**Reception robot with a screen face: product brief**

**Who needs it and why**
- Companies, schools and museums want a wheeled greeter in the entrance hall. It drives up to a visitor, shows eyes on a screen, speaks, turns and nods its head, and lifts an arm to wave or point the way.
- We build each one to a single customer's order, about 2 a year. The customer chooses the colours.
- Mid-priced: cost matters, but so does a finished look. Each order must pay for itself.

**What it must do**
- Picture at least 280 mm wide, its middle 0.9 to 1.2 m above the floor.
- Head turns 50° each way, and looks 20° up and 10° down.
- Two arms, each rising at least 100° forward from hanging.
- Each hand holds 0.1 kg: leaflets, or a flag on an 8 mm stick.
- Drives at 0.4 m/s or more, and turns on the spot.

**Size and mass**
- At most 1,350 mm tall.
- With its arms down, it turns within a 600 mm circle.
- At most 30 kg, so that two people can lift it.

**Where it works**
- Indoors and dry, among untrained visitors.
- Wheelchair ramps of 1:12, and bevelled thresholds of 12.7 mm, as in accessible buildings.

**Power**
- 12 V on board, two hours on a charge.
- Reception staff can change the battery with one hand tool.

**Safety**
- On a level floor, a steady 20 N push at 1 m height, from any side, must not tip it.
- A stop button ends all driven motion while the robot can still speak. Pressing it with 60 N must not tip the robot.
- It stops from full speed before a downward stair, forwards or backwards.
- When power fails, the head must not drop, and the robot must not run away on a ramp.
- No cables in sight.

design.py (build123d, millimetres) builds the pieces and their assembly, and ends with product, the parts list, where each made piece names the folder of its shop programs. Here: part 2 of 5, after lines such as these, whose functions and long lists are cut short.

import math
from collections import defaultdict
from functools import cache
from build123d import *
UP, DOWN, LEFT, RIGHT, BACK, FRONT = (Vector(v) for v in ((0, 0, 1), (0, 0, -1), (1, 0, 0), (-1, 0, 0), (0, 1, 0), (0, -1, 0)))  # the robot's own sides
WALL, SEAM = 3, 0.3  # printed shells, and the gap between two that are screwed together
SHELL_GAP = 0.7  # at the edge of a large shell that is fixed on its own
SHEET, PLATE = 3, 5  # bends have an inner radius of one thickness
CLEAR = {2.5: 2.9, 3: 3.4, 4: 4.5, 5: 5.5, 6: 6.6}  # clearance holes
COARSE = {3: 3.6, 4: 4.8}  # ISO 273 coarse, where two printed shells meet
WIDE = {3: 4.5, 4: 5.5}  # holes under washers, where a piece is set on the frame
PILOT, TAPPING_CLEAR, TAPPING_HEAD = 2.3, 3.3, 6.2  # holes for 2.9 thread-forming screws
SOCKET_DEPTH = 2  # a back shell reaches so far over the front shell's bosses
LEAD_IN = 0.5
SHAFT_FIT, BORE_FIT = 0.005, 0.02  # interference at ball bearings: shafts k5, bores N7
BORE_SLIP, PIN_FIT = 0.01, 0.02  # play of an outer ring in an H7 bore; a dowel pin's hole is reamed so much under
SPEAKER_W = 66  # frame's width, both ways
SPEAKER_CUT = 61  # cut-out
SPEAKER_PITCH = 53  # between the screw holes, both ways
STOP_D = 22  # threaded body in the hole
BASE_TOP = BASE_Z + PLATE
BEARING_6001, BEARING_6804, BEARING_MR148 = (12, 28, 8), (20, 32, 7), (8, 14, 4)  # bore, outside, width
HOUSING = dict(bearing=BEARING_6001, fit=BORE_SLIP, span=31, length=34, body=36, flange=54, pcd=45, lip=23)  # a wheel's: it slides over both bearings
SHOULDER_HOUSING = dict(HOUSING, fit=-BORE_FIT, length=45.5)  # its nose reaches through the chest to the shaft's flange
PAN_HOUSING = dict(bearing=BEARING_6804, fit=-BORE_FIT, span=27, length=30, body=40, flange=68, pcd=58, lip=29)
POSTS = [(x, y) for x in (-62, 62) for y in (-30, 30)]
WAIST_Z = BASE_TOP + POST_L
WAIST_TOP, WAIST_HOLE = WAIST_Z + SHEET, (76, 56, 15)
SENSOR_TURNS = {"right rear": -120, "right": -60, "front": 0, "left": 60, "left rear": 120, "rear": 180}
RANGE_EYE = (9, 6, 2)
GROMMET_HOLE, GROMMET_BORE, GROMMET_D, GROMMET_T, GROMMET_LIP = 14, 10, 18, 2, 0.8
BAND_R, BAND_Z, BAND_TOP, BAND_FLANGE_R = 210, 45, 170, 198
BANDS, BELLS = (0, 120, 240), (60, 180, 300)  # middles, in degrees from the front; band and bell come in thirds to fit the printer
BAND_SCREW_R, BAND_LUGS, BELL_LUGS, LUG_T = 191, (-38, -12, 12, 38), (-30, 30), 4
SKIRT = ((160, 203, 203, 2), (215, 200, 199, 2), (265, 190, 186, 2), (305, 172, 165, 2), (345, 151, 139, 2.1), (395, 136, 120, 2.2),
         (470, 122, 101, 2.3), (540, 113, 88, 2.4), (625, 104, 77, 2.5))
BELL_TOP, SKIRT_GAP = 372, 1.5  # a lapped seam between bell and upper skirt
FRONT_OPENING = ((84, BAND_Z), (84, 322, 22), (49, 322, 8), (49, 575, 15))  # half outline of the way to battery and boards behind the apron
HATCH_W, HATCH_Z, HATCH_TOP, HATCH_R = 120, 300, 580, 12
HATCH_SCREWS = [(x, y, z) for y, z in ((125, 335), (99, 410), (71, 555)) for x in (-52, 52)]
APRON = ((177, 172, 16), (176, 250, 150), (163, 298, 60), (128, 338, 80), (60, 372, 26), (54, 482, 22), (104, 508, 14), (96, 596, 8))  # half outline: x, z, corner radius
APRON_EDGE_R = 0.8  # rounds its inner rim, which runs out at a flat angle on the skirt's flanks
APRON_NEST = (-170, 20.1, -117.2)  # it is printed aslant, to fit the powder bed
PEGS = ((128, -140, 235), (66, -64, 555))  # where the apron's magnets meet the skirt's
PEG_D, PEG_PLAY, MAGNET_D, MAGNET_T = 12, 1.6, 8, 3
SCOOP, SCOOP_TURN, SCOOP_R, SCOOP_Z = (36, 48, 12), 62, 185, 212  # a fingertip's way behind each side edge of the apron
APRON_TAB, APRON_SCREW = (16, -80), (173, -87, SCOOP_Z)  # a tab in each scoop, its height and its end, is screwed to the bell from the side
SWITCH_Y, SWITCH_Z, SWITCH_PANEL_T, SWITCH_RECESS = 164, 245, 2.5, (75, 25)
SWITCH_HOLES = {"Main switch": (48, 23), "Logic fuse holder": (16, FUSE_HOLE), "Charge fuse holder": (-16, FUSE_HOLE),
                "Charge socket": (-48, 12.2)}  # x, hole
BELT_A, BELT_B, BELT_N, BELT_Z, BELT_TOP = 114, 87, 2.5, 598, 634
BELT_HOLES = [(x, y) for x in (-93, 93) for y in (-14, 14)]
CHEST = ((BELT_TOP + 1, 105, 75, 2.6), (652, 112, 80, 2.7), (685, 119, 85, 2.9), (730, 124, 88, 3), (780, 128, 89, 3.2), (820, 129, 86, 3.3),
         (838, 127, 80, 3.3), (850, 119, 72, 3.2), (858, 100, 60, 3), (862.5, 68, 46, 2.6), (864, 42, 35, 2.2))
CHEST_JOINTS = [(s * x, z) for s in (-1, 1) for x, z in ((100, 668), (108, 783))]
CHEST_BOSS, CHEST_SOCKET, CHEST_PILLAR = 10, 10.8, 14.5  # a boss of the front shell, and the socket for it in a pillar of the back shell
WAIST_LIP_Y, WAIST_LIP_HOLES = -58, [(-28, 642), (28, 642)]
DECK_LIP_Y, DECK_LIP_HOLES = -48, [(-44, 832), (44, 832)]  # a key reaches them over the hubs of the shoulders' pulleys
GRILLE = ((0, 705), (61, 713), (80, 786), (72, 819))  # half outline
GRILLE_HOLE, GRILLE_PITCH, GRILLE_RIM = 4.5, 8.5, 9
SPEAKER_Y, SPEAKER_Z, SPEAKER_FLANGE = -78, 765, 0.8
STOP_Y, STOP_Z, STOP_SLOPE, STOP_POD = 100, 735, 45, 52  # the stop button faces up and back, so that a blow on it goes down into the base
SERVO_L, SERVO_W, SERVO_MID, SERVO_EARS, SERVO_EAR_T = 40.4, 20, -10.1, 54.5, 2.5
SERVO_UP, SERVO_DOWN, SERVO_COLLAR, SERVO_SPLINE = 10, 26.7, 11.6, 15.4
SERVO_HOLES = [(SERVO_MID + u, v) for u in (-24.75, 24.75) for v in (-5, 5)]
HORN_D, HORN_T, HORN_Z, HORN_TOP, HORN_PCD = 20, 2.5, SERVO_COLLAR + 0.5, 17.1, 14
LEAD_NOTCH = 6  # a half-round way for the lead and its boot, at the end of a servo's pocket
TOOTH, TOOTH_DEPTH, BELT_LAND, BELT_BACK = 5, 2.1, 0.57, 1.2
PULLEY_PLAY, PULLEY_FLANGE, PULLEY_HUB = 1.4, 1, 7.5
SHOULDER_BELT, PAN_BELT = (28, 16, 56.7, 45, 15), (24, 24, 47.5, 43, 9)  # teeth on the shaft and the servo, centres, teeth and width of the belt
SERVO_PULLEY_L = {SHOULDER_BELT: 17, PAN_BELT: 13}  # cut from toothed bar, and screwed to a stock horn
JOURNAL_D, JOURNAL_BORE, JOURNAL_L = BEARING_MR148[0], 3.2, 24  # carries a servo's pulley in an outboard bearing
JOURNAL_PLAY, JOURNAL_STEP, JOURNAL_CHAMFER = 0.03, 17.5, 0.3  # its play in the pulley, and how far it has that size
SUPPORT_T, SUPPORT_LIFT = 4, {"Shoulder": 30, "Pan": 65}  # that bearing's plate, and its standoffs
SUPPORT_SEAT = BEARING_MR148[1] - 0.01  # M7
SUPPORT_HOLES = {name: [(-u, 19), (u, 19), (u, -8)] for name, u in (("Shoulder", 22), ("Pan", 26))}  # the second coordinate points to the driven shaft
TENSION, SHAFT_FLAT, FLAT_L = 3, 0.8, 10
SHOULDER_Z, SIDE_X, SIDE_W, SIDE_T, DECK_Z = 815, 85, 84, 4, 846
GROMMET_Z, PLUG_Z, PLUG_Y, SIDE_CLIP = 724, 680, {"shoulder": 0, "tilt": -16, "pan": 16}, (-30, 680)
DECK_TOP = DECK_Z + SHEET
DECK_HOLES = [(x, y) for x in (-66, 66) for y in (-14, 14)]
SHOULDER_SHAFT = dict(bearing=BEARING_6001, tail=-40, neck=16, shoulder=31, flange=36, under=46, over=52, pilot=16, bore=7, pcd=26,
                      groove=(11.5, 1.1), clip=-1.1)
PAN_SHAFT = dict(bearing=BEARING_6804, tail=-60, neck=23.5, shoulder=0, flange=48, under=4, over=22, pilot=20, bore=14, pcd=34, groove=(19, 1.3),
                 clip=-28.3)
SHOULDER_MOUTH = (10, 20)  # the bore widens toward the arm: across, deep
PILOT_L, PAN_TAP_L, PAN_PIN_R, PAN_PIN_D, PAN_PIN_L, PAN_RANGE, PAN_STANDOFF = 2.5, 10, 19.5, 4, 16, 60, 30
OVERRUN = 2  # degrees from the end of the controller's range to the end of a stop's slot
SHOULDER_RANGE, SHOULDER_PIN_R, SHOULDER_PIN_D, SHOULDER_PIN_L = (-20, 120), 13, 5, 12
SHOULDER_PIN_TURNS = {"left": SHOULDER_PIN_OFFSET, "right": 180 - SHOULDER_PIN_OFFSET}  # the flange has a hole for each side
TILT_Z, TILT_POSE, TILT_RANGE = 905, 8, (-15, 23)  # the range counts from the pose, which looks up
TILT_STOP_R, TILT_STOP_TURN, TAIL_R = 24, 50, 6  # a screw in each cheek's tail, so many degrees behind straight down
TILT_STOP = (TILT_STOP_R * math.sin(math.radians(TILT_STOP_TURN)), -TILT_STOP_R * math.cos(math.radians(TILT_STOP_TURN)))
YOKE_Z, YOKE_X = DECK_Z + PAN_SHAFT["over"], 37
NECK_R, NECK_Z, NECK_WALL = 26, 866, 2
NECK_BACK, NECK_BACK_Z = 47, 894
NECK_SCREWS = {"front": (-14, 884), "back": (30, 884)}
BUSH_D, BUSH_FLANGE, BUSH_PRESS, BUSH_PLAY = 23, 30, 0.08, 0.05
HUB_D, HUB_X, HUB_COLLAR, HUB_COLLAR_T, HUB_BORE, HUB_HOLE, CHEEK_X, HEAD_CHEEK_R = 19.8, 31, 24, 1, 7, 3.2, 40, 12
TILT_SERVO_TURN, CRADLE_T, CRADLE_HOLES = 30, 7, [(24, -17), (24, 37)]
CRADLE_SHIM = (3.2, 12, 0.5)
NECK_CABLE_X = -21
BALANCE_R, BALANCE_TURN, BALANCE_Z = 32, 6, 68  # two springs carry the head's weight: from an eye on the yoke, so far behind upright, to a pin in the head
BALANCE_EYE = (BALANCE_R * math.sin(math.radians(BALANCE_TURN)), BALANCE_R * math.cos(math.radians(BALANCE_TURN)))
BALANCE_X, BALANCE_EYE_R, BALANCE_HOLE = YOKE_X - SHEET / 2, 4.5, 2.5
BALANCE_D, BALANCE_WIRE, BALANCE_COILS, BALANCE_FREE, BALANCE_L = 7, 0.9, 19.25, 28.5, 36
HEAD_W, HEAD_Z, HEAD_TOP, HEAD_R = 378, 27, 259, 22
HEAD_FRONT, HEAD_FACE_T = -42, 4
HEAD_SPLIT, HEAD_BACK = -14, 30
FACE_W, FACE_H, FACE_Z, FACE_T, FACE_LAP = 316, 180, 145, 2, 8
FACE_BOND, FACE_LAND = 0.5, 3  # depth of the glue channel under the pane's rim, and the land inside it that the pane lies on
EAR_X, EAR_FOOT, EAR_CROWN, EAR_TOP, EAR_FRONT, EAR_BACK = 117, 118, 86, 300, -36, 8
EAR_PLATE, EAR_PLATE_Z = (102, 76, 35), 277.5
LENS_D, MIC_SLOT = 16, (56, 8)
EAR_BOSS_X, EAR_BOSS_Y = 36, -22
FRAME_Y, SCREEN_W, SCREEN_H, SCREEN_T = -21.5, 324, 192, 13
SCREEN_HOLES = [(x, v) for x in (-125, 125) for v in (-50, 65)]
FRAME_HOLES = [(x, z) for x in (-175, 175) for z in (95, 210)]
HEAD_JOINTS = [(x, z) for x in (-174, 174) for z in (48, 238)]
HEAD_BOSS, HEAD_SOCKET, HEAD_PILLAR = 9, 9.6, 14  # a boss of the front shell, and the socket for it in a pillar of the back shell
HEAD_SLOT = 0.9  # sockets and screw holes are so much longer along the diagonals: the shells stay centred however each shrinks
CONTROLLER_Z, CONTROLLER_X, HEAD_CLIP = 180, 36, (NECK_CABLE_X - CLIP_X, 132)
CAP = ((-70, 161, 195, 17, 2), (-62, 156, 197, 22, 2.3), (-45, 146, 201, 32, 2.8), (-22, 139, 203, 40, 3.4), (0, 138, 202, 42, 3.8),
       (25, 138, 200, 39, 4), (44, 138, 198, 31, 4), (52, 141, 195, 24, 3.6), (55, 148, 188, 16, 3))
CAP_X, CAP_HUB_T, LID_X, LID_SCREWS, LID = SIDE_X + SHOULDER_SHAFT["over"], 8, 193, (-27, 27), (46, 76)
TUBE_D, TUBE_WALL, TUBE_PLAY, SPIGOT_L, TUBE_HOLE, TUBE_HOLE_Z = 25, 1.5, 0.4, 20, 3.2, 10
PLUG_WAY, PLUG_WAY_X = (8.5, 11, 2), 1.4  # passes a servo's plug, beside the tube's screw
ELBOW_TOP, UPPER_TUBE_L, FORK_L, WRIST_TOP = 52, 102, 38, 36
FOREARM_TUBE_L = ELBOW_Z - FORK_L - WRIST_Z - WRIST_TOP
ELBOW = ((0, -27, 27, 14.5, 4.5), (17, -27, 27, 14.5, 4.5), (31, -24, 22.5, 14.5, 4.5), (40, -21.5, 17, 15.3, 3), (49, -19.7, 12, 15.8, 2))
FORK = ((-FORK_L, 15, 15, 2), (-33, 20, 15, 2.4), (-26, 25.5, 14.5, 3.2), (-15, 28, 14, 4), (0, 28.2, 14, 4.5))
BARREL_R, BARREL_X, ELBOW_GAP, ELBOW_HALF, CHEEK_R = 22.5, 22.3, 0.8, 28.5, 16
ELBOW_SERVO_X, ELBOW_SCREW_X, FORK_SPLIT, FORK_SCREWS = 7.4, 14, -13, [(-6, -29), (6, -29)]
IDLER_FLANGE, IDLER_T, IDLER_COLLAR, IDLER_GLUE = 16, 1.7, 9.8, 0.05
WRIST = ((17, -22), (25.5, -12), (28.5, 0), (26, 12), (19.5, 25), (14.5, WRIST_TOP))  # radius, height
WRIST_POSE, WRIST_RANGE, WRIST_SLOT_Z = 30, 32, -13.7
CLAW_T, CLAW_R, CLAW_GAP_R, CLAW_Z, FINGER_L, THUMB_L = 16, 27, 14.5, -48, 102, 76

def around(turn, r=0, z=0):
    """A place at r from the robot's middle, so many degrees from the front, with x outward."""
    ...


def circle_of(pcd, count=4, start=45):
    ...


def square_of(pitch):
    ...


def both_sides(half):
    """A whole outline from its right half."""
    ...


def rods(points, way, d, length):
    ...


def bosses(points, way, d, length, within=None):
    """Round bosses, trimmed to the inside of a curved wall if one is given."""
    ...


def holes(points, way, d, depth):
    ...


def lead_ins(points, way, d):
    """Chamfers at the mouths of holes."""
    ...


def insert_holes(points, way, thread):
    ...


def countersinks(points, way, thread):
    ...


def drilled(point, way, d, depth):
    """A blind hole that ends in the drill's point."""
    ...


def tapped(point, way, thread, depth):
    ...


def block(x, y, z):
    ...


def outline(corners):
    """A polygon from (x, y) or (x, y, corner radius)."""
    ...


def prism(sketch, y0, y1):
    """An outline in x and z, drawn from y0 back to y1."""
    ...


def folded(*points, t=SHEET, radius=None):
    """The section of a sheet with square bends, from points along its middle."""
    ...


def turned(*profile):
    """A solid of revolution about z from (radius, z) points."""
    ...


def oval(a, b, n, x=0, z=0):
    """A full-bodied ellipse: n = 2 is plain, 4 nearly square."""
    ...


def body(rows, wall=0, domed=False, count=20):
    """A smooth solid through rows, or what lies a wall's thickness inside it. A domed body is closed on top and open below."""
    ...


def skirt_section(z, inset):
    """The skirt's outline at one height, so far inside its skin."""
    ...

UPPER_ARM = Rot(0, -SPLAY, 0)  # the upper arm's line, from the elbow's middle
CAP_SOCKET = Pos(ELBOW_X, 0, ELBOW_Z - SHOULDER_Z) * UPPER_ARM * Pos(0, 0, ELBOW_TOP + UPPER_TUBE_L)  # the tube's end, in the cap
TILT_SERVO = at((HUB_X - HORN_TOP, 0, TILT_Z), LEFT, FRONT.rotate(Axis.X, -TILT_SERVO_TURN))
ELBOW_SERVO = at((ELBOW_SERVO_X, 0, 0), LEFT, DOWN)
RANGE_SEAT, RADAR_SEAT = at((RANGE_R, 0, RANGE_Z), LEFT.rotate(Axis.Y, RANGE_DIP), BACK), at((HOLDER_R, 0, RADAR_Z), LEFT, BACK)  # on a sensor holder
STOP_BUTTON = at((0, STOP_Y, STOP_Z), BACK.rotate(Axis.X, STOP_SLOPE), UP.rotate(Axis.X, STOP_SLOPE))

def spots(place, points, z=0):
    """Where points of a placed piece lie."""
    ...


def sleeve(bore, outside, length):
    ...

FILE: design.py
# Shoulders and neck

@cache
def make_side_plate():
    x, low, high, half = SIDE_X - SIDE_T / 2, WAIST_TOP + SIDE_T / 2, DECK_Z - SIDE_T / 2, SIDE_W / 2
    with BuildPart() as side:
        with BuildSketch(Plane.XZ):
            add(folded((50, low), (x, low), (x, high), (56, high), t=SIDE_T))
        extrude(amount=half, both=True)
        with BuildSketch(Plane.YZ):
            add(outline(both_sides([(half + 1, WAIST_Z), (half + 1, 780), (25, 815), (25, DECK_TOP)])))
        extrude(amount=SIDE_X + 1, mode=Mode.INTERSECT)
        with BuildSketch(Plane.YZ.offset(SIDE_X)):
            with Locations((0, SHOULDER_Z)):
                Circle(HOUSING["lip"] / 2)
                with Locations(circle_of(HOUSING["pcd"])):
                    Circle(CLEAR[4] / 2)
            with Locations((0, SHOULDER_Z - SHOULDER_BELT[2])):  # servo and pulley support slide to tension the belt
                with Locations((SERVO_MID, 0)):
                    Rectangle(SERVO_L + 0.6, SERVO_W + 0.6 + TENSION)
                with Locations(SERVO_HOLES + SUPPORT_HOLES["Shoulder"]):
                    SlotCenterToCenter(TENSION, CLEAR[3], rotation=90)
            for point, d in (((0, GROMMET_Z), GROMMET_HOLE), (SIDE_CLIP, 3)):
                with Locations(point):
                    Circle(d / 2)
        extrude(amount=-SIDE_T, mode=Mode.SUBTRACT)
        holes([(x, y, WAIST_TOP) for x, y in POSTS if x > 0], UP, CLEAR[5], SIDE_T)
        holes([(x, y, DECK_Z) for x, y in DECK_HOLES if x > 0], DOWN, 4, SIDE_T)
    return side.part


@cache
def make_shoulder_deck():
    y, z = DECK_LIP_Y + SHEET / 2, DECK_Z + SHEET / 2
    with BuildPart() as deck:
        with BuildSketch(Plane.XY.offset(DECK_Z)):
            add(outline(both_sides([(56, -38), (78, -26, 5), (78, 26, 5), (46, 63, 5)])))
        extrude(amount=SHEET)
        with BuildSketch(Plane.YZ):
            add(folded((y, DECK_LIP_HOLES[0][1] - 9), (y, z), (-38, z)))
        extrude(amount=56, both=True)
        with BuildSketch(Plane.XY.offset(DECK_Z)):
            Circle(PAN_HOUSING["lip"] / 2)
            SlotArc(Edge.make_circle(PAN_PIN_R, start_angle=270 - PAN_RANGE - OVERRUN, end_angle=270 + PAN_RANGE + OVERRUN), PAN_PIN_D + 1)  # stops the pan
            with Locations(circle_of(PAN_HOUSING["pcd"]) + DECK_HOLES):
                Circle(CLEAR[4] / 2)
            with Locations((0, PAN_BELT[2])), Locations(SERVO_HOLES + [(u, -v) for u, v in SUPPORT_HOLES["Pan"]]):
                SlotCenterToCenter(TENSION, CLEAR[3], rotation=90)
        extrude(amount=SHEET, mode=Mode.SUBTRACT)
        holes([(x, DECK_LIP_Y, z) for x, z in DECK_LIP_HOLES], BACK, WIDE[4], SHEET)
    return deck.part


def hollow_shaft(bearing, tail, neck, shoulder, flange, under, over, pilot, bore, pcd, groove, clip):
    """A flanged shaft with a bore for cables, a DIN 471 groove, and tapped holes in its flange."""
    r, c, top = (bearing[0] + SHAFT_FIT) / 2, LEAD_IN, over + PILOT_L
    with BuildPart() as shaft:
        add(turned((bore / 2, tail), (r - c, tail), (r, tail + c), (r, clip), (groove[0] / 2, clip), (groove[0] / 2, clip + groove[1]),
                   (r, clip + groove[1]), (r, shoulder),
                   (neck / 2, shoulder), (neck / 2, under), (flange / 2, under), (flange / 2, over - c), (flange / 2 - c, over), (pilot / 2, over),
                   (pilot / 2, top - c), (pilot / 2 - c, top), (bore / 2, top)))
        for point in circle_of(pcd):
            tapped((*point, over), DOWN, 4, min(over - under, PAN_TAP_L))
    return shaft.part


def shoulder_pin_hole(side):
    return circle_of(2 * SHOULDER_PIN_R, 1, SHOULDER_PIN_TURNS[side])[0]


@cache
def make_shoulder_shaft():
    r, tail, under, over = BEARING_6001[0] / 2, *(SHOULDER_SHAFT[key] for key in ("tail", "under", "over"))
    with BuildPart() as shaft:
        add(hollow_shaft(**SHOULDER_SHAFT))
        drilled((0, 0, over + PILOT_L), DOWN, *SHOULDER_MOUTH)
        with PolarLocations(0, 2, angular_range=180):  # a flat for each of the pulley's set screws
            add(block((r - SHAFT_FLAT, r + 1), (-r, r), (tail, tail + FLAT_L)), mode=Mode.SUBTRACT)
        holes([(*shoulder_pin_hole(side), under) for side in SHOULDER_PIN_TURNS], UP, SHOULDER_PIN_D - PIN_FIT, over - under)
    return shaft.part


@cache
def make_pan_shaft():
    r, tail = BEARING_6804[0] / 2, PAN_SHAFT["tail"]
    with BuildPart() as shaft:
        add(hollow_shaft(**PAN_SHAFT))
        add(block((r - SHAFT_FLAT, r + 1), (-r, r), (tail, tail + pulley_width(PAN_BELT) + FLAT_L)), mode=Mode.SUBTRACT)
        holes([(0, -PAN_PIN_R, PAN_SHAFT["under"])], UP, PAN_PIN_D - PIN_FIT, PAN_SHAFT["over"] - PAN_SHAFT["under"])
    return shaft.part


def spacer_sizes(unit):
    """Bore, outside and length of the sleeve between a housing's two inner rings."""
    return unit["bearing"][0] + 0.2, unit["bearing"][0] + 3.5, unit["span"] - 2 * unit["bearing"][2]


@cache
def make_shoulder_spacer():
    return sleeve(*spacer_sizes(SHOULDER_HOUSING))


@cache
def make_pan_spacer():
    return sleeve(*spacer_sizes(PAN_HOUSING))


def pulley_width(sizes):
    return sizes[4] + PULLEY_PLAY + 2 * PULLEY_FLANGE


def pulley_outline(teeth, phase=0):
    """The corners of an HTD 5M pulley's section."""
    r = pitch_radius(teeth) - BELT_LAND
    return [(q * math.cos(t), q * math.sin(t)) for k in range(teeth) for u, q in ((-1.7, r), (-1.1, r - TOOTH_DEPTH), (1.1, r - TOOTH_DEPTH), (1.7, r))
            for t in [math.radians(phase + 360 * k / teeth) + u / r]]


def servo_pulley(sizes):
    """A length of stock toothed bar that stands on the servo's horn. The flanges of the shaft's pulley guide the belt."""
    length = SERVO_PULLEY_L[sizes]
    with BuildPart() as part:
        with BuildSketch():
            add(outline(pulley_outline(sizes[1])))
        extrude(amount=length)
        holes([(0, 0, 0)], UP, JOURNAL_D, length)
        holes(circle_of(HORN_PCD), UP, HUB_HOLE, length)
    return part.part


@cache
def make_shoulder_servo_pulley():
    return servo_pulley(SHOULDER_BELT)


@cache
def make_pan_servo_pulley():
    return servo_pulley(PAN_BELT)


@cache
def make_pulley_journal():
    """Stands on the horn, on the horn's own screw, and centres the pulley."""
    bore, r, seat, c = JOURNAL_BORE / 2, (JOURNAL_D - JOURNAL_PLAY) / 2, (JOURNAL_D + SHAFT_FIT) / 2, JOURNAL_CHAMFER
    with BuildPart() as journal:
        add(turned((bore, 0), (r - c, 0), (r, c), (r, JOURNAL_STEP - LEAD_IN), (seat, JOURNAL_STEP), (seat, JOURNAL_L - c), (seat - c, JOURNAL_L),
                   (bore, JOURNAL_L)))
    return journal.part


def pulley_support(points):
    """Takes the belt's pull on the far side of a servo's pulley, so that the servo's output isn't bent."""
    (left, top), _, (right, low) = points
    rim = 6
    with BuildPart() as support:
        with BuildSketch():
            add(outline([(left - rim, top + rim, 5), (left - rim, top - rim, 5), (low, low - rim, 10), (right + rim, low - rim, 5),
                         (right + rim, top + rim, 5)]))
            Circle(SUPPORT_SEAT / 2, mode=Mode.SUBTRACT)
            with Locations(points):
                Circle(CLEAR[3] / 2, mode=Mode.SUBTRACT)
        extrude(amount=SUPPORT_T)
    return support.part


@cache
def make_shoulder_support():
    return pulley_support(SUPPORT_HOLES["Shoulder"])


@cache
def make_pan_support():
    return pulley_support(SUPPORT_HOLES["Pan"])


def neck_profile(inset, floor):
    """The neck from the side: a barrel about the tilt axis, and a slope down to the back."""
    r, back = NECK_R - inset, Vector(NECK_BACK - inset, NECK_BACK_Z - TILT_Z)
    a = math.atan2(back.Y, back.X) + math.acos(r / back.length)
    with BuildSketch() as side:
        add(outline([(-r, floor), (back.X, floor), (back.X, NECK_BACK_Z, 6), (r * math.cos(a), TILT_Z + r * math.sin(a)), (-r, TILT_Z)]))
        with Locations((0, TILT_Z)):
            Circle(r)
    return side.sketch


@cache
def make_neck_yoke():
    x, z = YOKE_X - SHEET / 2, YOKE_Z + SHEET / 2
    with BuildPart() as yoke:
        with BuildSketch(Plane.XZ):
            add(folded((-x, TILT_Z + BALANCE_Z), (-x, z), (x, z), (x, TILT_Z + BALANCE_Z)))
        extrude(amount=NECK_BACK, both=True)
        with BuildSketch(Plane.YZ):
            add(neck_profile(NECK_WALL + 1, NECK_Z))
            with Locations((BALANCE_EYE[0] / 2, TILT_Z + BALANCE_EYE[1] / 2)):
                SlotCenterToCenter(BALANCE_R, 2 * BALANCE_EYE_R, rotation=90 - BALANCE_TURN)  # horns for the head's springs
        extrude(amount=YOKE_X + 1, both=True, mode=Mode.INTERSECT)
        holes([(-YOKE_X, BALANCE_EYE[0], TILT_Z + BALANCE_EYE[1])], LEFT, BALANCE_HOLE, 2 * YOKE_X)
        holes([(-YOKE_X, 0, TILT_Z)], LEFT, BUSH_D, 2 * YOKE_X)
        with BuildSketch(Plane.YZ):  # stops the tilt
            up, down = (270 + TILT_STOP_TURN - TILT_POSE + end for end in TILT_RANGE)
            add(Pos(0, TILT_Z) * SlotArc(Edge.make_circle(TILT_STOP_R, start_angle=up - OVERRUN, end_angle=down + OVERRUN), 5, mode=Mode.PRIVATE))
        extrude(amount=YOKE_X, both=True, mode=Mode.SUBTRACT)
        holes([(-YOKE_X, *p) for p in NECK_SCREWS.values()], LEFT, 3, 2 * YOKE_X)
        holes([(0, 0, YOKE_Z)], UP, PAN_SHAFT["pilot"] + 0.3, SHEET)
        holes([(*p, YOKE_Z) for p in circle_of(PAN_SHAFT["pcd"])], UP, CLEAR[4], SHEET)
        holes([(*p, YOKE_Z) for p in CRADLE_HOLES], UP, 3, SHEET)
    return yoke.part


@cache
def make_servo_cradle():
    """It is shimmed and slid on the yoke until the servo's horn is in line with the bushes."""
    face, floor = HUB_X - HORN_TOP, YOKE_Z + SHEET + CRADLE_SHIM[2]
    with BuildPart() as cradle:
        with BuildSketch(Plane.YZ.offset(face)):
            add(neck_profile(NECK_WALL + 1.5, floor))
        extrude(amount=-CRADLE_T)
        add(block((face - 1, YOKE_X - 2 * SHEET - 0.5), (-NECK_R + 4, NECK_BACK - 4), (floor, floor + PLATE)))
        with BuildSketch(Plane(TILT_SERVO)):
            with Locations((SERVO_MID, 0)):
                Rectangle(SERVO_L + 0.6, SERVO_W + 0.6)
            with Locations((SERVO_MID + SERVO_L / 2 + SEAM, 0)):
                Circle(LEAD_NOTCH / 2)
        extrude(amount=-CRADLE_T, mode=Mode.SUBTRACT)
        holes(spots(TILT_SERVO, SERVO_HOLES), RIGHT, PILOT, CRADLE_T)
        holes([(*p, floor) for p in CRADLE_HOLES], UP, WIDE[3], PLATE)
        add([block((0, x + 5), (y - 5, y + 5), (floor, floor + 3)) for x, y in circle_of(PAN_SHAFT["pcd"]) if x > 0], mode=Mode.SUBTRACT)  # over the flange's screws
    return cradle.part


@cache
def make_tilt_hub():
    r, top, c = HUB_D / 2, CHEEK_X - HUB_X, LEAD_IN
    with BuildPart() as hub:
        add(turned((HUB_BORE / 2, 0), (r - c, 0), (r, c), (r, top - HUB_COLLAR_T), (HUB_COLLAR / 2, top - HUB_COLLAR_T), (HUB_COLLAR / 2, top),
                   (HUB_BORE / 2, top)))
        holes(circle_of(HORN_PCD), UP, HUB_HOLE, top)
    return hub.part


@cache
def make_head_spring():
    return sleeve(BALANCE_D - 2 * BALANCE_WIRE, BALANCE_D, BALANCE_L)


def neck_cover(side):
    inner, outer = YOKE_X + SEAM, YOKE_X + SEAM + NECK_WALL
    with BuildPart() as cover:
        with BuildSketch(Plane.YZ):
            add(neck_profile(0, NECK_Z))
        extrude(amount=outer, both=True)
        fillet([e for f in cover.faces().filter_by(Axis.X) for e in f.edges() if e.center().Z > NECK_Z + 1], NECK_WALL)
        with BuildSketch(Plane.YZ):
            add(neck_profile(NECK_WALL, NECK_Z - 1))
        extrude(amount=inner, both=True, mode=Mode.SUBTRACT)
        y, z = NECK_SCREWS[side]
        bosses([(YOKE_X, y, z), (-inner - 1, y, z)], LEFT, 8, 1 + SEAM)
        holes([(-outer, y, z)], LEFT, CLEAR[3], 2 * outer)
        holes([(-outer, 0, TILT_Z)], LEFT, BUSH_FLANGE + 1, 2 * outer)
        with BuildSketch(Plane.YZ.shift_origin((0, 0, TILT_Z))):  # the stop screws' nuts swing here
            Circle(TILT_STOP_R + 5.5)
            add(outline([(0, 0), (0, -40), (40, -40), (40, -7)]), mode=Mode.INTERSECT)
        extrude(amount=outer, both=True, mode=Mode.SUBTRACT)
        with BuildSketch(Plane.XY.offset(TILT_Z)):
            with Locations((NECK_CABLE_X, 2)):
                RectangleRounded(16, 26, 4)  # the head's cables
            with Locations((-BALANCE_X, BALANCE_EYE[0]), (BALANCE_X, BALANCE_EYE[0])):
                Rectangle(SHEET + 2 * SEAM, 2 * BALANCE_EYE_R + 4)  # the yoke's horns
        extrude(amount=NECK_R, mode=Mode.SUBTRACT)
        split(bisect_by=Plane((0, 0, 0), z_dir=FRONT if side == "front" else BACK).offset(SEAM / 2))
    return cover.part


@cache
def make_neck_front():
    return neck_cover("front")


@cache
def make_neck_back():
    return neck_cover("back")


# Head

@cache
def make_head_frame():
    x, y, root, r = CHEEK_X + SHEET / 2, FRAME_Y + SHEET / 2, CHEEK_X - SHEET, HEAD_CHEEK_R
    tail, spread = Vector(TILT_STOP), math.degrees(math.acos((r - TAIL_R) / TILT_STOP_R))
    upper, lower = (tail.normalized().rotate(Axis.Z, s * spread) for s in (1, -1))
    with BuildPart() as frame:
        with BuildSketch():
            add(folded((-x, 30), (-x, y), (x, y), (x, 30)))
        extrude(amount=100, both=True)
        with BuildSketch(Plane.YZ):
            add(outline([(FRAME_Y - 1, 34), (-r - 2, 34), (-r, 30), (-r, 0), (r, 0), (r, BALANCE_Z + 7, 10), (FRAME_Y - 1, BALANCE_Z + 7)]))
            add(outline([(p.X, p.Y) for p in (upper * r, lower * r, tail + lower * TAIL_R, tail + upper * TAIL_R)]))
            Circle(r)
            with Locations(TILT_STOP):
                Circle(TAIL_R)
        extrude(amount=2 * x, both=True, mode=Mode.INTERSECT)
        with BuildSketch(Plane.XZ.offset(-FRAME_Y)):
            add(outline(both_sides([(root, 70), (root, 82, 3), (182, 82, 5), (182, 222, 5)])))
            with Locations((-108, 152), (108, 152)):
                RectangleRounded(116, 92, 12, mode=Mode.SUBTRACT)
            with Locations((0, 108)):
                RectangleRounded(56, 26, 10, mode=Mode.SUBTRACT)  # the screen's plugs
        extrude(amount=-SHEET)
        holes([(-2 * x, *p) for p in circle_of(HORN_PCD)], LEFT, CLEAR[3], 4 * x)
        holes([(-2 * x, *TILT_STOP)], LEFT, 4, 4 * x)
        holes([(-2 * x, 0, BALANCE_Z)], LEFT, 3, 4 * x)
        holes([(u, FRAME_Y, z) for u, z in FRAME_HOLES], BACK, WIDE[3], SHEET)
        holes([(u, FRAME_Y, FACE_Z + v) for u, v in SCREEN_HOLES], BACK, CLEAR[3], SHEET)
        holes([(u, FRAME_Y, z) for u, z in [*both_sides([(CONTROLLER_X, CONTROLLER_Z)]), HEAD_CLIP]], BACK, 3, SHEET)
    return frame.part


@cache
def head_body(wall=0):
    """The head with its ears, or the room inside."""
    face = HEAD_FACE_T if wall else 0
    lean = (EAR_FOOT - EAR_CROWN) / 2 / (EAR_TOP - HEAD_TOP)
    foot, crown = EAR_FOOT / 2 + 12 * lean - wall, EAR_CROWN / 2 - wall * 0.7
    with BuildPart() as ear:
        add(prism(outline(both_sides([(foot, HEAD_TOP - 12), (crown, EAR_TOP - wall, 9 - wall)])), EAR_FRONT + face, EAR_BACK - wall))
        fillet([e for f in ear.faces().filter_by(Axis.Y) for e in f.edges() if e.center().Z > HEAD_TOP], 3 - wall * 0.7)
        add(block((-foot, foot), (HEAD_FRONT, HEAD_BACK), (0, HEAD_TOP - 5 - wall)), mode=Mode.SUBTRACT)
    with BuildPart() as head:
        with BuildSketch(Plane.XZ.offset(-HEAD_FRONT - face)):
            with Locations((0, (HEAD_Z + HEAD_TOP) / 2)):
                RectangleRounded(HEAD_W - 2 * wall, HEAD_TOP - HEAD_Z - 2 * wall, HEAD_R - wall)
        extrude(amount=HEAD_FRONT + face - HEAD_BACK + wall)
        fillet(head.faces().sort_by(Axis.Y)[0].edges(), 9 - face)
        fillet(head.faces().sort_by(Axis.Y)[-1].edges(), 16 - wall)
        with Locations((-EAR_X, 0), (EAR_X, 0)):
            add(ear.part)
    return head.part


def ear_plate_outline(grow=0):
    foot, crown, high = (size / 2 + grow for size in EAR_PLATE)
    return outline(both_sides([(foot, -high, 1.5), (crown, high, 6)]))


@cache
def make_head_front():
    inside = HEAD_FRONT + HEAD_FACE_T
    with BuildPart() as shell:
        add(head_body())
        add(head_body(WALL), mode=Mode.SUBTRACT)
        split(bisect_by=Plane((0, HEAD_SPLIT - SEAM / 2, 0), z_dir=FRONT))
        add([block((x - SHEET, x + SHEET), (HEAD_SPLIT - 3, HEAD_SPLIT), (0, HEAD_Z + WALL + 1)) for x in (-BALANCE_X, BALANCE_X)], mode=Mode.SUBTRACT)  # the yoke's horns
        for y, grow in ((HEAD_FRONT, 2 * HEAD_FACE_T), (inside, 0)):  # the window, bevelled
            with BuildSketch(Plane.XZ.offset(-y)):
                with Locations((0, FACE_Z)):
                    Rectangle(FACE_W + grow, FACE_H + grow)
        loft(mode=Mode.SUBTRACT)
        with BuildSketch(Plane.XZ.offset(-inside + 1)):  # a rim that locates the face panel
            with Locations((0, FACE_Z)):
                RectangleRounded(FACE_W + 2 * FACE_LAP + 6, FACE_H + 2 * FACE_LAP + 6, 6)
                RectangleRounded(FACE_W + 2 * FACE_LAP + 2, FACE_H + 2 * FACE_LAP + 2, 4, mode=Mode.SUBTRACT)
        extrude(amount=-1 - FACE_T)
        with BuildSketch(Plane.XZ.offset(-inside)):  # its glue channel
            with Locations((0, FACE_Z)):
                RectangleRounded(FACE_W + 2 * FACE_LAP + 2, FACE_H + 2 * FACE_LAP + 2, 4)
                RectangleRounded(FACE_W + 2 * FACE_LAND, FACE_H + 2 * FACE_LAND, FACE_LAND, mode=Mode.SUBTRACT)
        extrude(amount=FACE_BOND, mode=Mode.SUBTRACT)
        for points, top in ((FRAME_HOLES, FRAME_Y), (HEAD_JOINTS, HEAD_SPLIT)):
            bosses([(x, top, z) for x, z in points], FRONT, HEAD_BOSS, top - inside + 1)
            insert_holes([(x, top, z) for x, z in points], FRONT, 3)
        for x in (-EAR_X, EAR_X):
            seats = [(x + s * EAR_BOSS_X, EAR_BOSS_Y, EAR_PLATE_Z) for s in (-1, 1)]
            bosses(seats, FRONT, 7, EAR_BOSS_Y - EAR_FRONT - 3)
            holes(seats, FRONT, PILOT, 9)
            add(prism(Pos(x, EAR_PLATE_Z) * ear_plate_outline(SEAM), EAR_FRONT - 1, EAR_FRONT + FACE_T), mode=Mode.SUBTRACT)
        holes([(EAR_X, EAR_FRONT, EAR_PLATE_Z)], BACK, LENS_D + 2, HEAD_FACE_T)
        with BuildSketch(Plane.XZ.offset(-EAR_FRONT)):
            with Locations((-EAR_X, EAR_PLATE_Z)):
                SlotOverall(MIC_SLOT[0] + 4, MIC_SLOT[1] + 4)
        extrude(amount=-HEAD_FACE_T, mode=Mode.SUBTRACT)
    return shell.part


@cache
def make_head_back():
    seats = [(x, HEAD_SPLIT, z) for x, z in HEAD_JOINTS]
    slots = [Location((x, z), math.degrees(math.atan2(z - (HEAD_Z + HEAD_TOP) / 2, x))) for x, z in HEAD_JOINTS]
    with BuildPart() as shell:
        add(head_body())
        add(head_body(WALL), mode=Mode.SUBTRACT)
        split(bisect_by=Plane((0, HEAD_SPLIT + SEAM / 2, 0), z_dir=BACK))
        bosses([(x, y - SOCKET_DEPTH, z) for x, y, z in seats], BACK, HEAD_PILLAR, 60, head_body(WALL / 2))
        for width, depth, taper in ((HEAD_SOCKET, SOCKET_DEPTH, 0), (HEAD_SOCKET + 2 * LEAD_IN, 2 * LEAD_IN, 45), (COARSE[3], 60, 0)):  # socket, lead-in, screw hole
            with BuildSketch(Plane.XZ.offset(SOCKET_DEPTH - HEAD_SPLIT)):
                with Locations(slots):
                    SlotCenterToCenter(HEAD_SLOT, width)
            extrude(amount=-depth, taper=taper, mode=Mode.SUBTRACT)
        holes([(x, y + 4, z) for x, y, z in seats], BACK, 7, 60)
        add(block((-CHEEK_X - 5, CHEEK_X + 5), (HEAD_SPLIT, 18), (0, HEAD_Z + WALL + 2)), mode=Mode.SUBTRACT)  # cheeks, horns and cables
        with BuildSketch(Plane.XZ.offset(-HEAD_BACK)):  # vents
            with Locations((0, 70), (0, 210)), GridLocations(12, 0, 11, 1):
                SlotOverall(32, 4, rotation=90)
        extrude(amount=WALL, mode=Mode.SUBTRACT)
    return shell.part


@cache
def make_face_panel():
    """A clear pane over the screen, which draws the eyes."""
    with BuildPart() as face:
        with BuildSketch():
            RectangleRounded(FACE_W + 2 * FACE_LAP, FACE_H + 2 * FACE_LAP, 4)
        extrude(amount=FACE_T)
    return face.part


@cache
def make_camera_plate():
    with BuildPart() as plate:
        extrude(ear_plate_outline(), FACE_T)
        Hole(LENS_D / 2)
    return plate.part


@cache
def make_microphone_plate():
    with BuildPart() as plate:
        with BuildSketch():
            add(ear_plate_outline())
            SlotOverall(*MIC_SLOT, mode=Mode.SUBTRACT)
        extrude(amount=FACE_T)
    return plate.part


# Body shells

def sector(middle, z0, z1):
    """A third of the round, less the seams."""
    half = math.radians(180 / len(BELLS))
    corners = [(SHELL_GAP, 0), *((SHELL_GAP + 500 * math.cos(half), s * 500 * math.sin(half)) for s in (-1, 1))]
    return around(middle, 0, z0) * Solid.extrude(outline(corners).face(), (0, 0, z1 - z0))

@cache
def make_base_band():
    """The front third; the other two are the same."""
    r, inner = BAND_R, BAND_R - WALL
    with BuildPart() as band:
        add(turned((r - 9, BAND_Z), (r, BAND_Z, 7), (r, BAND_TOP, 4), (BAND_FLANGE_R, BAND_TOP), (BAND_FLANGE_R, BAND_TOP - WALL),
                   (inner, BAND_TOP - WALL, 1), (inner, BAND_Z + WALL, 4), (r - 9, BAND_Z + WALL)))
        add(sector(BANDS[0], 0, WAIST_Z), mode=Mode.INTERSECT)
        for lugs, z, gusset in ((BAND_LUGS, BASE_TOP, 1), (BELL_LUGS, BAND_TOP - LUG_T, -1)):
            for lug in lugs:
                place, root = around(lug), z + LUG_T / 2
                add(place * block((BAND_SCREW_R - 7, inner - 0.5), (-11, 11), (z, z + LUG_T)))
                web = outline([(BAND_SCREW_R - 7, root), (inner + 1, root), (inner + 1, root + gusset * 26)])
                add([place * prism(web, y, y + WALL) for y in (-10, 10 - WALL)])
                holes(spots(place, [(BAND_SCREW_R, 0, z)]), UP, WIDE[4], LUG_T)
        for turn in (t for t in SENSOR_TURNS.values() if abs(t) <= 180 / len(BANDS)):  # the range sensors' eyes, in its middle and in both seams
            with BuildSketch(Plane(around(turn) * RANGE_SEAT)):
                RectangleRounded(*RANGE_EYE)
            extrude(amount=20, mode=Mode.SUBTRACT)
    return band.part


@cache
def skirt_shell():
    return body(SKIRT) - body(SKIRT, WALL)


def magnet_sockets(pegs):
    """Seats for the apron's pegs, each with a magnet in its floor."""
    bosses([(x, y + MAGNET_T + 2, z) for x, y, z in pegs], FRONT, PEG_D + 6, 60, body(SKIRT, WALL / 2))
    holes(pegs, FRONT, PEG_D + PEG_PLAY, 60)
    holes(pegs, BACK, MAGNET_D + 0.2, MAGNET_T)


def hatch_room(grow=0):
    return prism(outline(both_sides([(HATCH_W / 2 + grow, z, HATCH_R + grow) for z in (HATCH_Z - grow, HATCH_TOP + grow)])), 0, 300)


def hatch_seat(seats):
    """The rear hatch's opening, and the lugs behind its edge that it is screwed to."""
    add(hatch_room(SHELL_GAP), mode=Mode.SUBTRACT)
    edge = HATCH_W / 2 + 2 * SHELL_GAP
    for x, y, z in seats:
        lug = outline([(math.copysign(u, x), y + v) for u, v in ((edge - 16, -10), (edge + 10, -10), (edge + 10, 30), (edge, 30), (edge, 0),
                (edge - 16, 0))])
        add(Pos(0, 0, z - 7) * Solid.extrude(lug.face(), (0, 0, 14)) & body(SKIRT, WALL / 2))
    insert_holes(seats, FRONT, 4)


@cache
def bell():
    """The skirt's lower part as a whole ring, with a flange below and a lip that the upper skirt sits over."""
    feet = [around(turn + lug, BAND_SCREW_R, BAND_TOP).position for turn in BELLS for lug in BELL_LUGS]
    with BuildPart() as ring:
        add(skirt_shell() & block((-300, 300), (-300, 300), (BAND_TOP, BELL_TOP)))
        with BuildSketch(Plane.XY.offset(BAND_TOP)):
            add(skirt_section(BAND_TOP, WALL / 2))
            Circle(BAND_SCREW_R - 2, mode=Mode.SUBTRACT)
        extrude(amount=WALL)
        with BuildSketch(Plane.XY.offset(BELL_TOP)):
            add(skirt_section(BELL_TOP, 1))
            add(skirt_section(BELL_TOP, 9), mode=Mode.SUBTRACT)
        extrude(amount=-WALL)
        with BuildSketch(Plane.XY.offset(BELL_TOP - 1)):
            add(skirt_section(BELL_TOP, 5.5))
            add(skirt_section(BELL_TOP, 8), mode=Mode.SUBTRACT)
        extrude(amount=6)
        bosses(feet, UP, 11, 11)
        insert_holes(feet, UP, 4)
    return ring.part


@cache
def make_bell_left():
    width, height, r = SCOOP
    scoop = lambda grow: around(SCOOP_TURN + 90, 0, SCOOP_Z) * prism(outline(both_sides([(width / 2 + grow, s * (height / 2 + grow), r + grow) for s in (-1, 1)])),
                                                                    -300, grow - SCOOP_R)
    with BuildPart() as shell:
        add(bell() & sector(BELLS[0], 0, WAIST_Z))
        add(scoop(WALL) & body(SKIRT, WALL / 2))
        add(scoop(0), mode=Mode.SUBTRACT)
        bosses([APRON_SCREW], RIGHT, 11, 14)
        insert_holes([APRON_SCREW], RIGHT, 4)
        add(prism(outline(both_sides(FRONT_OPENING)), -300, 0), mode=Mode.SUBTRACT)
        magnet_sockets(PEGS[:1])
    return shell.part


@cache
def make_bell_right():
    with BuildPart() as shell:
        add(mirror(make_bell_left(), Plane.YZ, mode=Mode.PRIVATE))
    return shell.part


@cache
def make_bell_rear():
    """With the switch recess."""
    recess = lambda grow: outline(both_sides([(SWITCH_RECESS[0] + grow, SWITCH_Z + s * (SWITCH_RECESS[1] + grow), 10 + grow) for s in (-1, 1)]))
    with BuildPart() as shell:
        add(bell() & sector(BELLS[1], 0, WAIST_Z))
        add(prism(recess(WALL), SWITCH_Y - SWITCH_PANEL_T, 300) & body(SKIRT, WALL / 2))
        add(prism(recess(0), SWITCH_Y, 300), mode=Mode.SUBTRACT)
        for x, d in SWITCH_HOLES.values():
            holes([(x, SWITCH_Y, SWITCH_Z)], FRONT, d, SWITCH_PANEL_T)
        hatch_seat(HATCH_SCREWS[:2])
    return shell.part


@cache
def make_upper_skirt():
    seats = [(*p, WAIST_Z) for p in BELT_HOLES]
    with BuildPart() as shell:
        add(skirt_shell() & block((-300, 300), (-300, 300), (BELL_TOP + SKIRT_GAP, WAIST_Z)))
        add([block(x, (-21, 21), (WAIST_Z - 11, WAIST_Z)) & body(SKIRT, WALL / 2) for x in ((-120, -86), (86, 120))])
        insert_holes(seats, DOWN, 4)
        add(prism(outline(both_sides(FRONT_OPENING)), -300, 0), mode=Mode.SUBTRACT)
        magnet_sockets([(s * PEGS[1][0], *PEGS[1][1:]) for s in (-1, 1)])
        hatch_seat(HATCH_SCREWS[2:])
    return shell.part


@cache
def make_rear_hatch():
    """Over the motor driver, relay and converters, with their air inlet and outlet."""
    with BuildPart() as hatch:
        add(skirt_shell() & hatch_room())
        bosses(HATCH_SCREWS, BACK, 14, 40, body(SKIRT, WALL / 2))
        holes(HATCH_SCREWS, BACK, WIDE[4], 40)
        holes([(x, y + LUG_T, z) for x, y, z in HATCH_SCREWS], BACK, 10, 40)
        with BuildSketch(Plane.XZ):
            with Locations((0, HATCH_Z + 30), (0, HATCH_TOP - 30)), GridLocations(14, 0, 6, 1):
                SlotOverall(36, 5, rotation=90)
        extrude(amount=-300, mode=Mode.SUBTRACT)
    return hatch.part


@cache
def make_apron():
    """The service cover over battery and boards: four pegs with magnets carry it, and a screw at each side locks it."""
    pegs = [(s * x, y, z) for s in (-1, 1) for x, y, z in PEGS]
    (seat, screw_y, screw_z), (height, end) = APRON_SCREW, APRON_TAB
    section = outline([(seat, end - 30), (seat + WALL, end - 30), (seat + WALL, end), (seat + 1, end), (seat, end - 1)])
    tab = Pos(0, 0, screw_z - height / 2) * Solid.extrude(section.face(), (0, 0, height))
    with BuildPart() as apron:
        add(body(SKIRT, -SEAM - WALL) & prism(outline(both_sides(APRON)), -300, 0))
        add(body(SKIRT, -SEAM), mode=Mode.SUBTRACT)
        fillet(apron.faces().filter_by(GeomType.BSPLINE).sort_by(Axis.Y)[-1].edges(), APRON_EDGE_R)
        bosses(pegs, FRONT, PEG_D, 60, body(SKIRT, -SEAM - WALL / 2))
        chamfer([e for e in apron.edges().filter_by(GeomType.CIRCLE) if min((e.arc_center - Vector(p)).length for p in pegs) < 0.01], LEAD_IN)
        holes(pegs, FRONT, MAGNET_D + 0.2, MAGNET_T)
        add([side & body(SKIRT, -SEAM - WALL / 2) for side in (tab, tab.mirror(Plane.YZ))])
        for way in (LEFT, RIGHT):
            holes([way * seat + (0, screw_y, screw_z)], way, WIDE[4], WALL)
    with BuildPart() as nested:
        add(Rot(*APRON_NEST) * apron.part)
    return nested.part


@cache
def make_waist_belt():
    with BuildPart() as belt:
        extrude(oval(BELT_A, BELT_B, BELT_N, z=BELT_Z), BELT_TOP - BELT_Z, dir=UP)
        fillet([e for f in belt.faces().filter_by(GeomType.PLANE) for e in f.edges()], 5)
        extrude(oval(BELT_A - 5.5, BELT_B - 5.5, BELT_N, z=BELT_Z), BELT_TOP - BELT_Z - WALL, dir=UP, mode=Mode.SUBTRACT)
        extrude(oval(100, 71, BELT_N, z=BELT_Z), BELT_TOP - BELT_Z, dir=UP, mode=Mode.SUBTRACT)
        add([block(x, (-21, 21), (WAIST_TOP, WAIST_TOP + LUG_T)) for x in ((-BELT_A + 4, -SIDE_X - 2), (SIDE_X + 2, BELT_A - 4))])
        holes([(*p, WAIST_TOP) for p in BELT_HOLES], UP, WIDE[4], LUG_T)
    return belt.part


def chest_body(wall=0):
    return body(CHEST, wall, True, 28)


@cache
def chest_shell():
    with BuildPart() as shell:
        add(chest_body())
        add(chest_body(WALL), mode=Mode.SUBTRACT)
        holes([(0, 0, DECK_TOP)], UP, PAN_SHAFT["flange"] + 3, 30)
        holes([(-150, 0, SHOULDER_Z)], LEFT, SHOULDER_HOUSING["body"] + 3, 300)
    return shell.part


def grille_outline(grow=0):
    with BuildSketch() as shape:
        add(outline(both_sides([(*p, 10) for p in GRILLE])))
        if grow:
            offset(amount=grow)
    return shape.sketch


@cache
def make_chest_front():
    joints = [(x, 0, z) for x, z in CHEST_JOINTS]
    mounts = [(x, WAIST_LIP_Y, z) for x, z in WAIST_LIP_HOLES] + [(x, DECK_LIP_Y, z) for x, z in DECK_LIP_HOLES]
    speaker = [(x, SPEAKER_Y, SPEAKER_Z + z) for x, z in square_of(SPEAKER_PITCH)]
    with BuildPart() as shell:
        add(chest_shell() & block((-200, 200), (-200, -SEAM / 2), (0, TILT_Z)))
        add(prism(grille_outline(SEAM), -200, 0) - chest_body(WALL / 3), mode=Mode.SUBTRACT)  # the grille's seat
        bosses(joints + mounts, FRONT, CHEST_BOSS, 100, chest_body(2 * WALL / 3))
        bosses(speaker, FRONT, 7, 20, chest_body(2 * WALL / 3))
        bosses([(0, SPEAKER_Y - 1.3, SPEAKER_Z)], FRONT, SPEAKER_W + 4, 20, chest_body(2 * WALL / 3))  # a collar that the speaker's rim closes
        insert_holes(joints + mounts, FRONT, 4)
        holes(speaker, FRONT, PILOT, 6.5)
        holes([(0, SPEAKER_Y, SPEAKER_Z)], FRONT, SPEAKER_CUT, 20)
    return shell.part


@cache
def make_chest_back():
    joints = [(x, 0, z) for x, z in CHEST_JOINTS]
    with BuildPart() as shell:
        add(chest_shell() & block((-200, 200), (SEAM / 2, 200), (0, TILT_Z)))
        bosses([(x, -SOCKET_DEPTH, z) for x, _, z in joints], BACK, CHEST_PILLAR, 100, chest_body(2 * WALL / 3))
        holes(joints, FRONT, CHEST_SOCKET, SOCKET_DEPTH)  # over the front shell's bosses
        lead_ins([(x, -SOCKET_DEPTH, z) for x, _, z in joints], BACK, CHEST_SOCKET)
        holes(joints, BACK, COARSE[4], 100)
        holes([(x, 5, z) for x, _, z in joints], BACK, 8.5, 100)
        seat, inward = [STOP_BUTTON.position], -Plane(STOP_BUTTON).z_dir
        add(rods(seat, inward, STOP_POD, 70)[0] - chest_body(2 * WALL / 3))  # a sloping pod for the stop button
        bosses(seat, inward, STOP_POD, WALL)
        holes(spots(STOP_BUTTON, [(0, 0, -WALL)]), inward, STOP_POD - 2 * WALL, 70)
        holes(seat, inward, STOP_D + 0.3, WALL)
    return shell.part


@cache
def make_grille():
    field = grille_outline(-GRILLE_RIM).face()
    grid = [((i + j % 2 / 2) * GRILLE_PITCH, SPEAKER_Z + j * GRILLE_PITCH * math.sin(math.pi / 3)) for i in range(-10, 10) for j in range(-8, 8)]
    with BuildPart() as grille:
        add(prism(grille_outline(), -200, 0) & chest_body(-2 * WALL / 3))
        add(chest_body(WALL / 3 - 0.1), mode=Mode.SUBTRACT)
        holes([(x, -60, z) for x, z in grid if field.is_inside((x, z, 0))], FRONT, GRILLE_HOLE, 40)
    return grille.part


# Arms; left and right share every piece

def cap_body(wall=0):
    return body(CAP, wall, True)


def lid_window(grow):
    with BuildSketch(Plane.YZ.offset(LID_X - 8)) as window:
        RectangleRounded(LID[0] + grow, LID[1] + grow, 16)
    return Solid.extrude(window.sketch.face(), (30, 0, 0))


@cache
def make_shoulder_cap():
    posts = [(LID_X, 0, z) for z in LID_SCREWS]
    line, inward = Plane(CAP_SOCKET).z_dir, -Plane(CAP_SOCKET).x_dir
    screw = spots(CAP_SOCKET, [(-TUBE_D / 2 - WALL - 1, 0, -TUBE_HOLE_Z)])
    with BuildPart() as cap:
        add(cap_body())
        add(cap_body(WALL) & block((100, 250), (-60, 60), (CAP[1][0], 60)), mode=Mode.SUBTRACT)
        add(lid_window(2 * SEAM), mode=Mode.SUBTRACT)
        add(block((CAP_X, CAP_X + CAP_HUB_T), (-60, 60), (-40, 60)) & cap_body(WALL / 2))  # spreads the arm's load from the hub into the shell
        bosses([(CAP_X, 0, 0)], LEFT, 40, CAP_HUB_T)
        bosses(posts, RIGHT, 8, 60, cap_body(WALL / 2))
        bosses(spots(CAP_SOCKET, [(0, 0, 2)]), -line, TUBE_D + 2 * WALL, 27)
        bosses(spots(CAP_SOCKET, [(0, 0, -TUBE_HOLE_Z)]), inward, 11, 40, cap_body(WALL / 2))
        holes([CAP_SOCKET.position], -line, TUBE_D + TUBE_PLAY, 40)
        holes([CAP_SOCKET.position], line, TUBE_D - 4 * TUBE_WALL, 3)
        holes(screw, inward, TAPPING_HEAD, 30)
        holes(screw, -inward, TAPPING_CLEAR, 6)
        holes([(CAP_X, 0, 0)], LEFT, SHOULDER_SHAFT["pilot"] + 0.3, CAP_HUB_T)
        lead_ins([(CAP_X, 0, 0)], LEFT, SHOULDER_SHAFT["pilot"] + 0.3)
        holes([(CAP_X, *p) for p in circle_of(SHOULDER_SHAFT["pcd"])], LEFT, CLEAR[4], CAP_HUB_T)
        holes(posts, RIGHT, PILOT, 12)
    return cap.part


@cache
def make_cap_lid():
    seats = [(LID_X, 0, z) for z in LID_SCREWS]
    with BuildPart() as lid:
        add(cap_body() & lid_window(0))
        add(cap_body(WALL), mode=Mode.SUBTRACT)
        bosses(seats, LEFT, 10, 20, cap_body(WALL / 2))
        holes(seats, LEFT, TAPPING_CLEAR, 20)
        holes([(x + WALL, y, z) for x, y, z in seats], LEFT, TAPPING_HEAD, 20)
    return lid.part


def tube_holes(length, top):
    """Height and diameter of a tube's two screw holes, both on the side toward the body."""
    return [(TUBE_HOLE_Z, TUBE_HOLE), (length - TUBE_HOLE_Z, top)]


def arm_tube(length, top):
    with BuildPart() as tube:
        add(sleeve(TUBE_D - 2 * TUBE_WALL, TUBE_D, length))
        for z, d in tube_holes(length, top):
            holes([(0, 0, z)], RIGHT, d, TUBE_D)
    return tube.part


@cache
def make_upper_arm_tube():
    return arm_tube(UPPER_TUBE_L, PILOT)


@cache
def make_forearm_tube():
    return arm_tube(FOREARM_TUBE_L, TUBE_HOLE)


@cache
def spigot():
    """Goes into an arm tube, which is bonded to it with epoxy and screwed from the side."""
    r = TUBE_D / 2 - TUBE_WALL - TUBE_PLAY / 2
    with BuildPart() as part:
        add(turned((0, -1), (r, -1), (r, SPIGOT_L - 1), (r - 1, SPIGOT_L), (0, SPIGOT_L)))
        with BuildSketch():
            with Locations((PLUG_WAY_X, 0)):
                RectangleRounded(*PLUG_WAY)
        extrude(amount=SPIGOT_L, both=True, mode=Mode.SUBTRACT)
        holes([(-r, 0, TUBE_HOLE_Z)], LEFT, PILOT, 2 * r)
    return part.part


def barrel(grow=0):
    with BuildPart() as part:
        Cylinder(BARREL_R + grow, 2 * (BARREL_X + grow), rotation=(0, 90, 0))
        fillet(part.edges().filter_by(GeomType.CIRCLE), 6 + grow)
    return part.part


@cache
def elbow_shell():
    """Housing and cover as one, round the servo."""
    half, near, far = SERVO_W / 2 + SEAM, SERVO_MID + SERVO_L / 2 + SEAM, SERVO_MID - SERVO_L / 2 - SEAM
    line = Plane(UPPER_ARM).z_dir
    with BuildPart() as shell:
        add(body(ELBOW, count=10))
        add([block(x, (-30, 30), (-1, CHEEK_R + 1.5)) for x in ((-40, -BARREL_X + SEAM), (BARREL_X - SEAM, 40))], mode=Mode.SUBTRACT)  # the fork's cheeks swing here
        add(barrel())
        bosses([line * ELBOW_TOP], -line, TUBE_D + 4, 7)
        add(UPPER_ARM * Pos(0, 0, ELBOW_TOP) * spigot())
        holes([line * 39], line, 15, ELBOW_TOP - 39)
        add([ELBOW_SERVO * pocket for pocket in (
            block((far, near), (-half, half), (-SERVO_DOWN - SEAM, SERVO_COLLAR + SEAM)),
            block((SERVO_MID - SERVO_EARS / 2 - SEAM, SERVO_MID + SERVO_EARS / 2 + SEAM), (-half, half), (0, SERVO_EAR_T)),
            block((near - 1, near + 5), (-half - 2, half + 2), (-25.5, -11)),  # the lead's way: round the case and up into the tube
            block((far - 4, near), (-half - 2, half + 2), (-17, -11)),
            block((far - 12, far), (-PLUG_WAY[1] / 2, PLUG_WAY[1] / 2), (-18, PLUG_WAY[0] - 18)))], mode=Mode.SUBTRACT)
        holes(spots(ELBOW_SERVO, [(near, 0)]), RIGHT, LEAD_NOTCH, 12)  # the lead slides down it as the servo goes in
        holes([(0, 0, 0)], LEFT, HORN_D + 1, 40)
    return shell.part


def elbow_cover_room(grow=0):
    return block((ELBOW_SERVO_X, 40), (-30, 30), (-30, 41 + grow))


@cache
def make_elbow_housing():
    with BuildPart() as shell:
        add(elbow_shell())
        add(elbow_cover_room(SEAM), mode=Mode.SUBTRACT)
        holes(spots(ELBOW_SERVO, SERVO_HOLES), RIGHT, PILOT, 7.5)
        holes([(-BARREL_X, 0, 0)], LEFT, IDLER_FLANGE + 0.2, IDLER_T)
        lead_ins([(-BARREL_X, 0, 0)], LEFT, IDLER_FLANGE + 0.2)
    return shell.part


@cache
def make_idler_pin():
    """Glued into the elbow housing opposite the servo's output; it carries the cheek's bearing."""
    r, top, c = (BEARING_MR148[0] + SHAFT_FIT) / 2, ELBOW_GAP + BEARING_MR148[2], LEAD_IN
    with BuildPart() as pin:
        add(turned((0, -IDLER_T), (IDLER_FLANGE / 2, -IDLER_T), (IDLER_FLANGE / 2, 0), (IDLER_COLLAR / 2, 0), (IDLER_COLLAR / 2, ELBOW_GAP),
                   (r, ELBOW_GAP), (r, top - c), (r - c, top), (0, top)))
    return pin.part


@cache
def make_elbow_cover():
    with BuildPart() as cover:
        add(elbow_shell() & elbow_cover_room())
        holes(spots(ELBOW_SERVO, SERVO_HOLES), LEFT, TAPPING_CLEAR, 20)
        holes(spots(ELBOW_SERVO, SERVO_HOLES, ELBOW_SCREW_X - ELBOW_SERVO_X), LEFT, TAPPING_HEAD, 20)
    return cover.part


@cache
def fork_shell():
    """Fork and idler cheek as one."""
    inner = BARREL_X + ELBOW_GAP
    with BuildPart() as fork:
        Cylinder(CHEEK_R, 2 * ELBOW_HALF, rotation=(0, 90, 0))
        fillet(fork.edges().filter_by(GeomType.CIRCLE), 3)
        add(body(FORK, count=10))
        add(block((-inner, inner), (-30, 30), (-16, 30)), mode=Mode.SUBTRACT)
        add(block((-inner + 3, inner - 3), (-30, 30), (-18.5, 0)), mode=Mode.SUBTRACT)
        add(barrel(ELBOW_GAP), mode=Mode.SUBTRACT)
    return fork.part


@cache
def make_elbow_fork():
    horn = ELBOW_SERVO_X + HORN_TOP
    screws = [(ELBOW_HALF, *p) for p in circle_of(HORN_PCD)]
    with BuildPart() as fork:
        add(fork_shell())
        split(bisect_by=Plane.YZ.offset(FORK_SPLIT))
        add(Pos(0, 0, -FORK_L) * Rot(180, 0, 0) * spigot())
        holes([(horn, 0, 0)], RIGHT, HORN_D + 0.4, 4)  # centres on the horn
        lead_ins([(BARREL_X + ELBOW_GAP, 0, 0)], LEFT, HORN_D + 0.4)
        holes([(horn, 0, 0)], LEFT, 6.4, 2)
        holes(screws, RIGHT, CLEAR[3], 6)
        countersinks(screws, RIGHT, 3)
        holes([(FORK_SPLIT, *p) for p in FORK_SCREWS], LEFT, PILOT, 11)
    return fork.part


@cache
def make_elbow_cheek():
    with BuildPart() as cheek:
        add(fork_shell())
        split(bisect_by=Plane.YZ.offset(FORK_SPLIT), keep=Keep.BOTTOM)
        holes([(-BARREL_X, 0, 0)], RIGHT, BEARING_MR148[1] + IDLER_GLUE, ELBOW_HALF)
        lead_ins([(-BARREL_X - ELBOW_GAP, 0, 0)], RIGHT, BEARING_MR148[1] + IDLER_GLUE)
        holes([(FORK_SPLIT, *p) for p in FORK_SCREWS], RIGHT, TAPPING_CLEAR, 20)
        holes([(FORK_SPLIT - WALL, *p) for p in FORK_SCREWS], RIGHT, TAPPING_HEAD, 20)
    return cheek.part


def wrist_body(wall=0):
    points = [(r - wall * 1.15, z) for r, z in WRIST]
    with BuildPart() as bulb:
        with BuildSketch(Plane.XZ):
            with BuildLine():
                Spline(*points)
                Polyline(points[-1], (0, WRIST_TOP), (0, WRIST[0][1]), points[0])
            make_face()
        revolve(axis=Axis.Z)
    return bulb.part


@cache
def make_wrist():
    seat = [(0, -CLAW_T / 2, 0)]
    with BuildPart() as wrist:
        add(wrist_body())
        add(wrist_body(WALL) & block((-40, 40), (-40, 40), (WRIST[0][1] + WALL, WRIST_TOP - WALL)), mode=Mode.SUBTRACT)
        add(Pos(0, 0, WRIST_TOP) * spigot())
        holes([(0, 0, 0)], UP, 11, WRIST_TOP)
        bosses(seat, FRONT, 20, 30, wrist_body(WALL / 2))  # the claw is clamped against this face
        holes(seat, FRONT, 5, 11)
        holes(seat, BACK, 10.5, 40)  # for its screw
        add(block((-40, 40), (-CLAW_T / 2 - 0.5, CLAW_T / 2 + 0.5), (-30, WRIST_SLOT_Z)), mode=Mode.SUBTRACT)  # its ends stop the claw
    return wrist.part
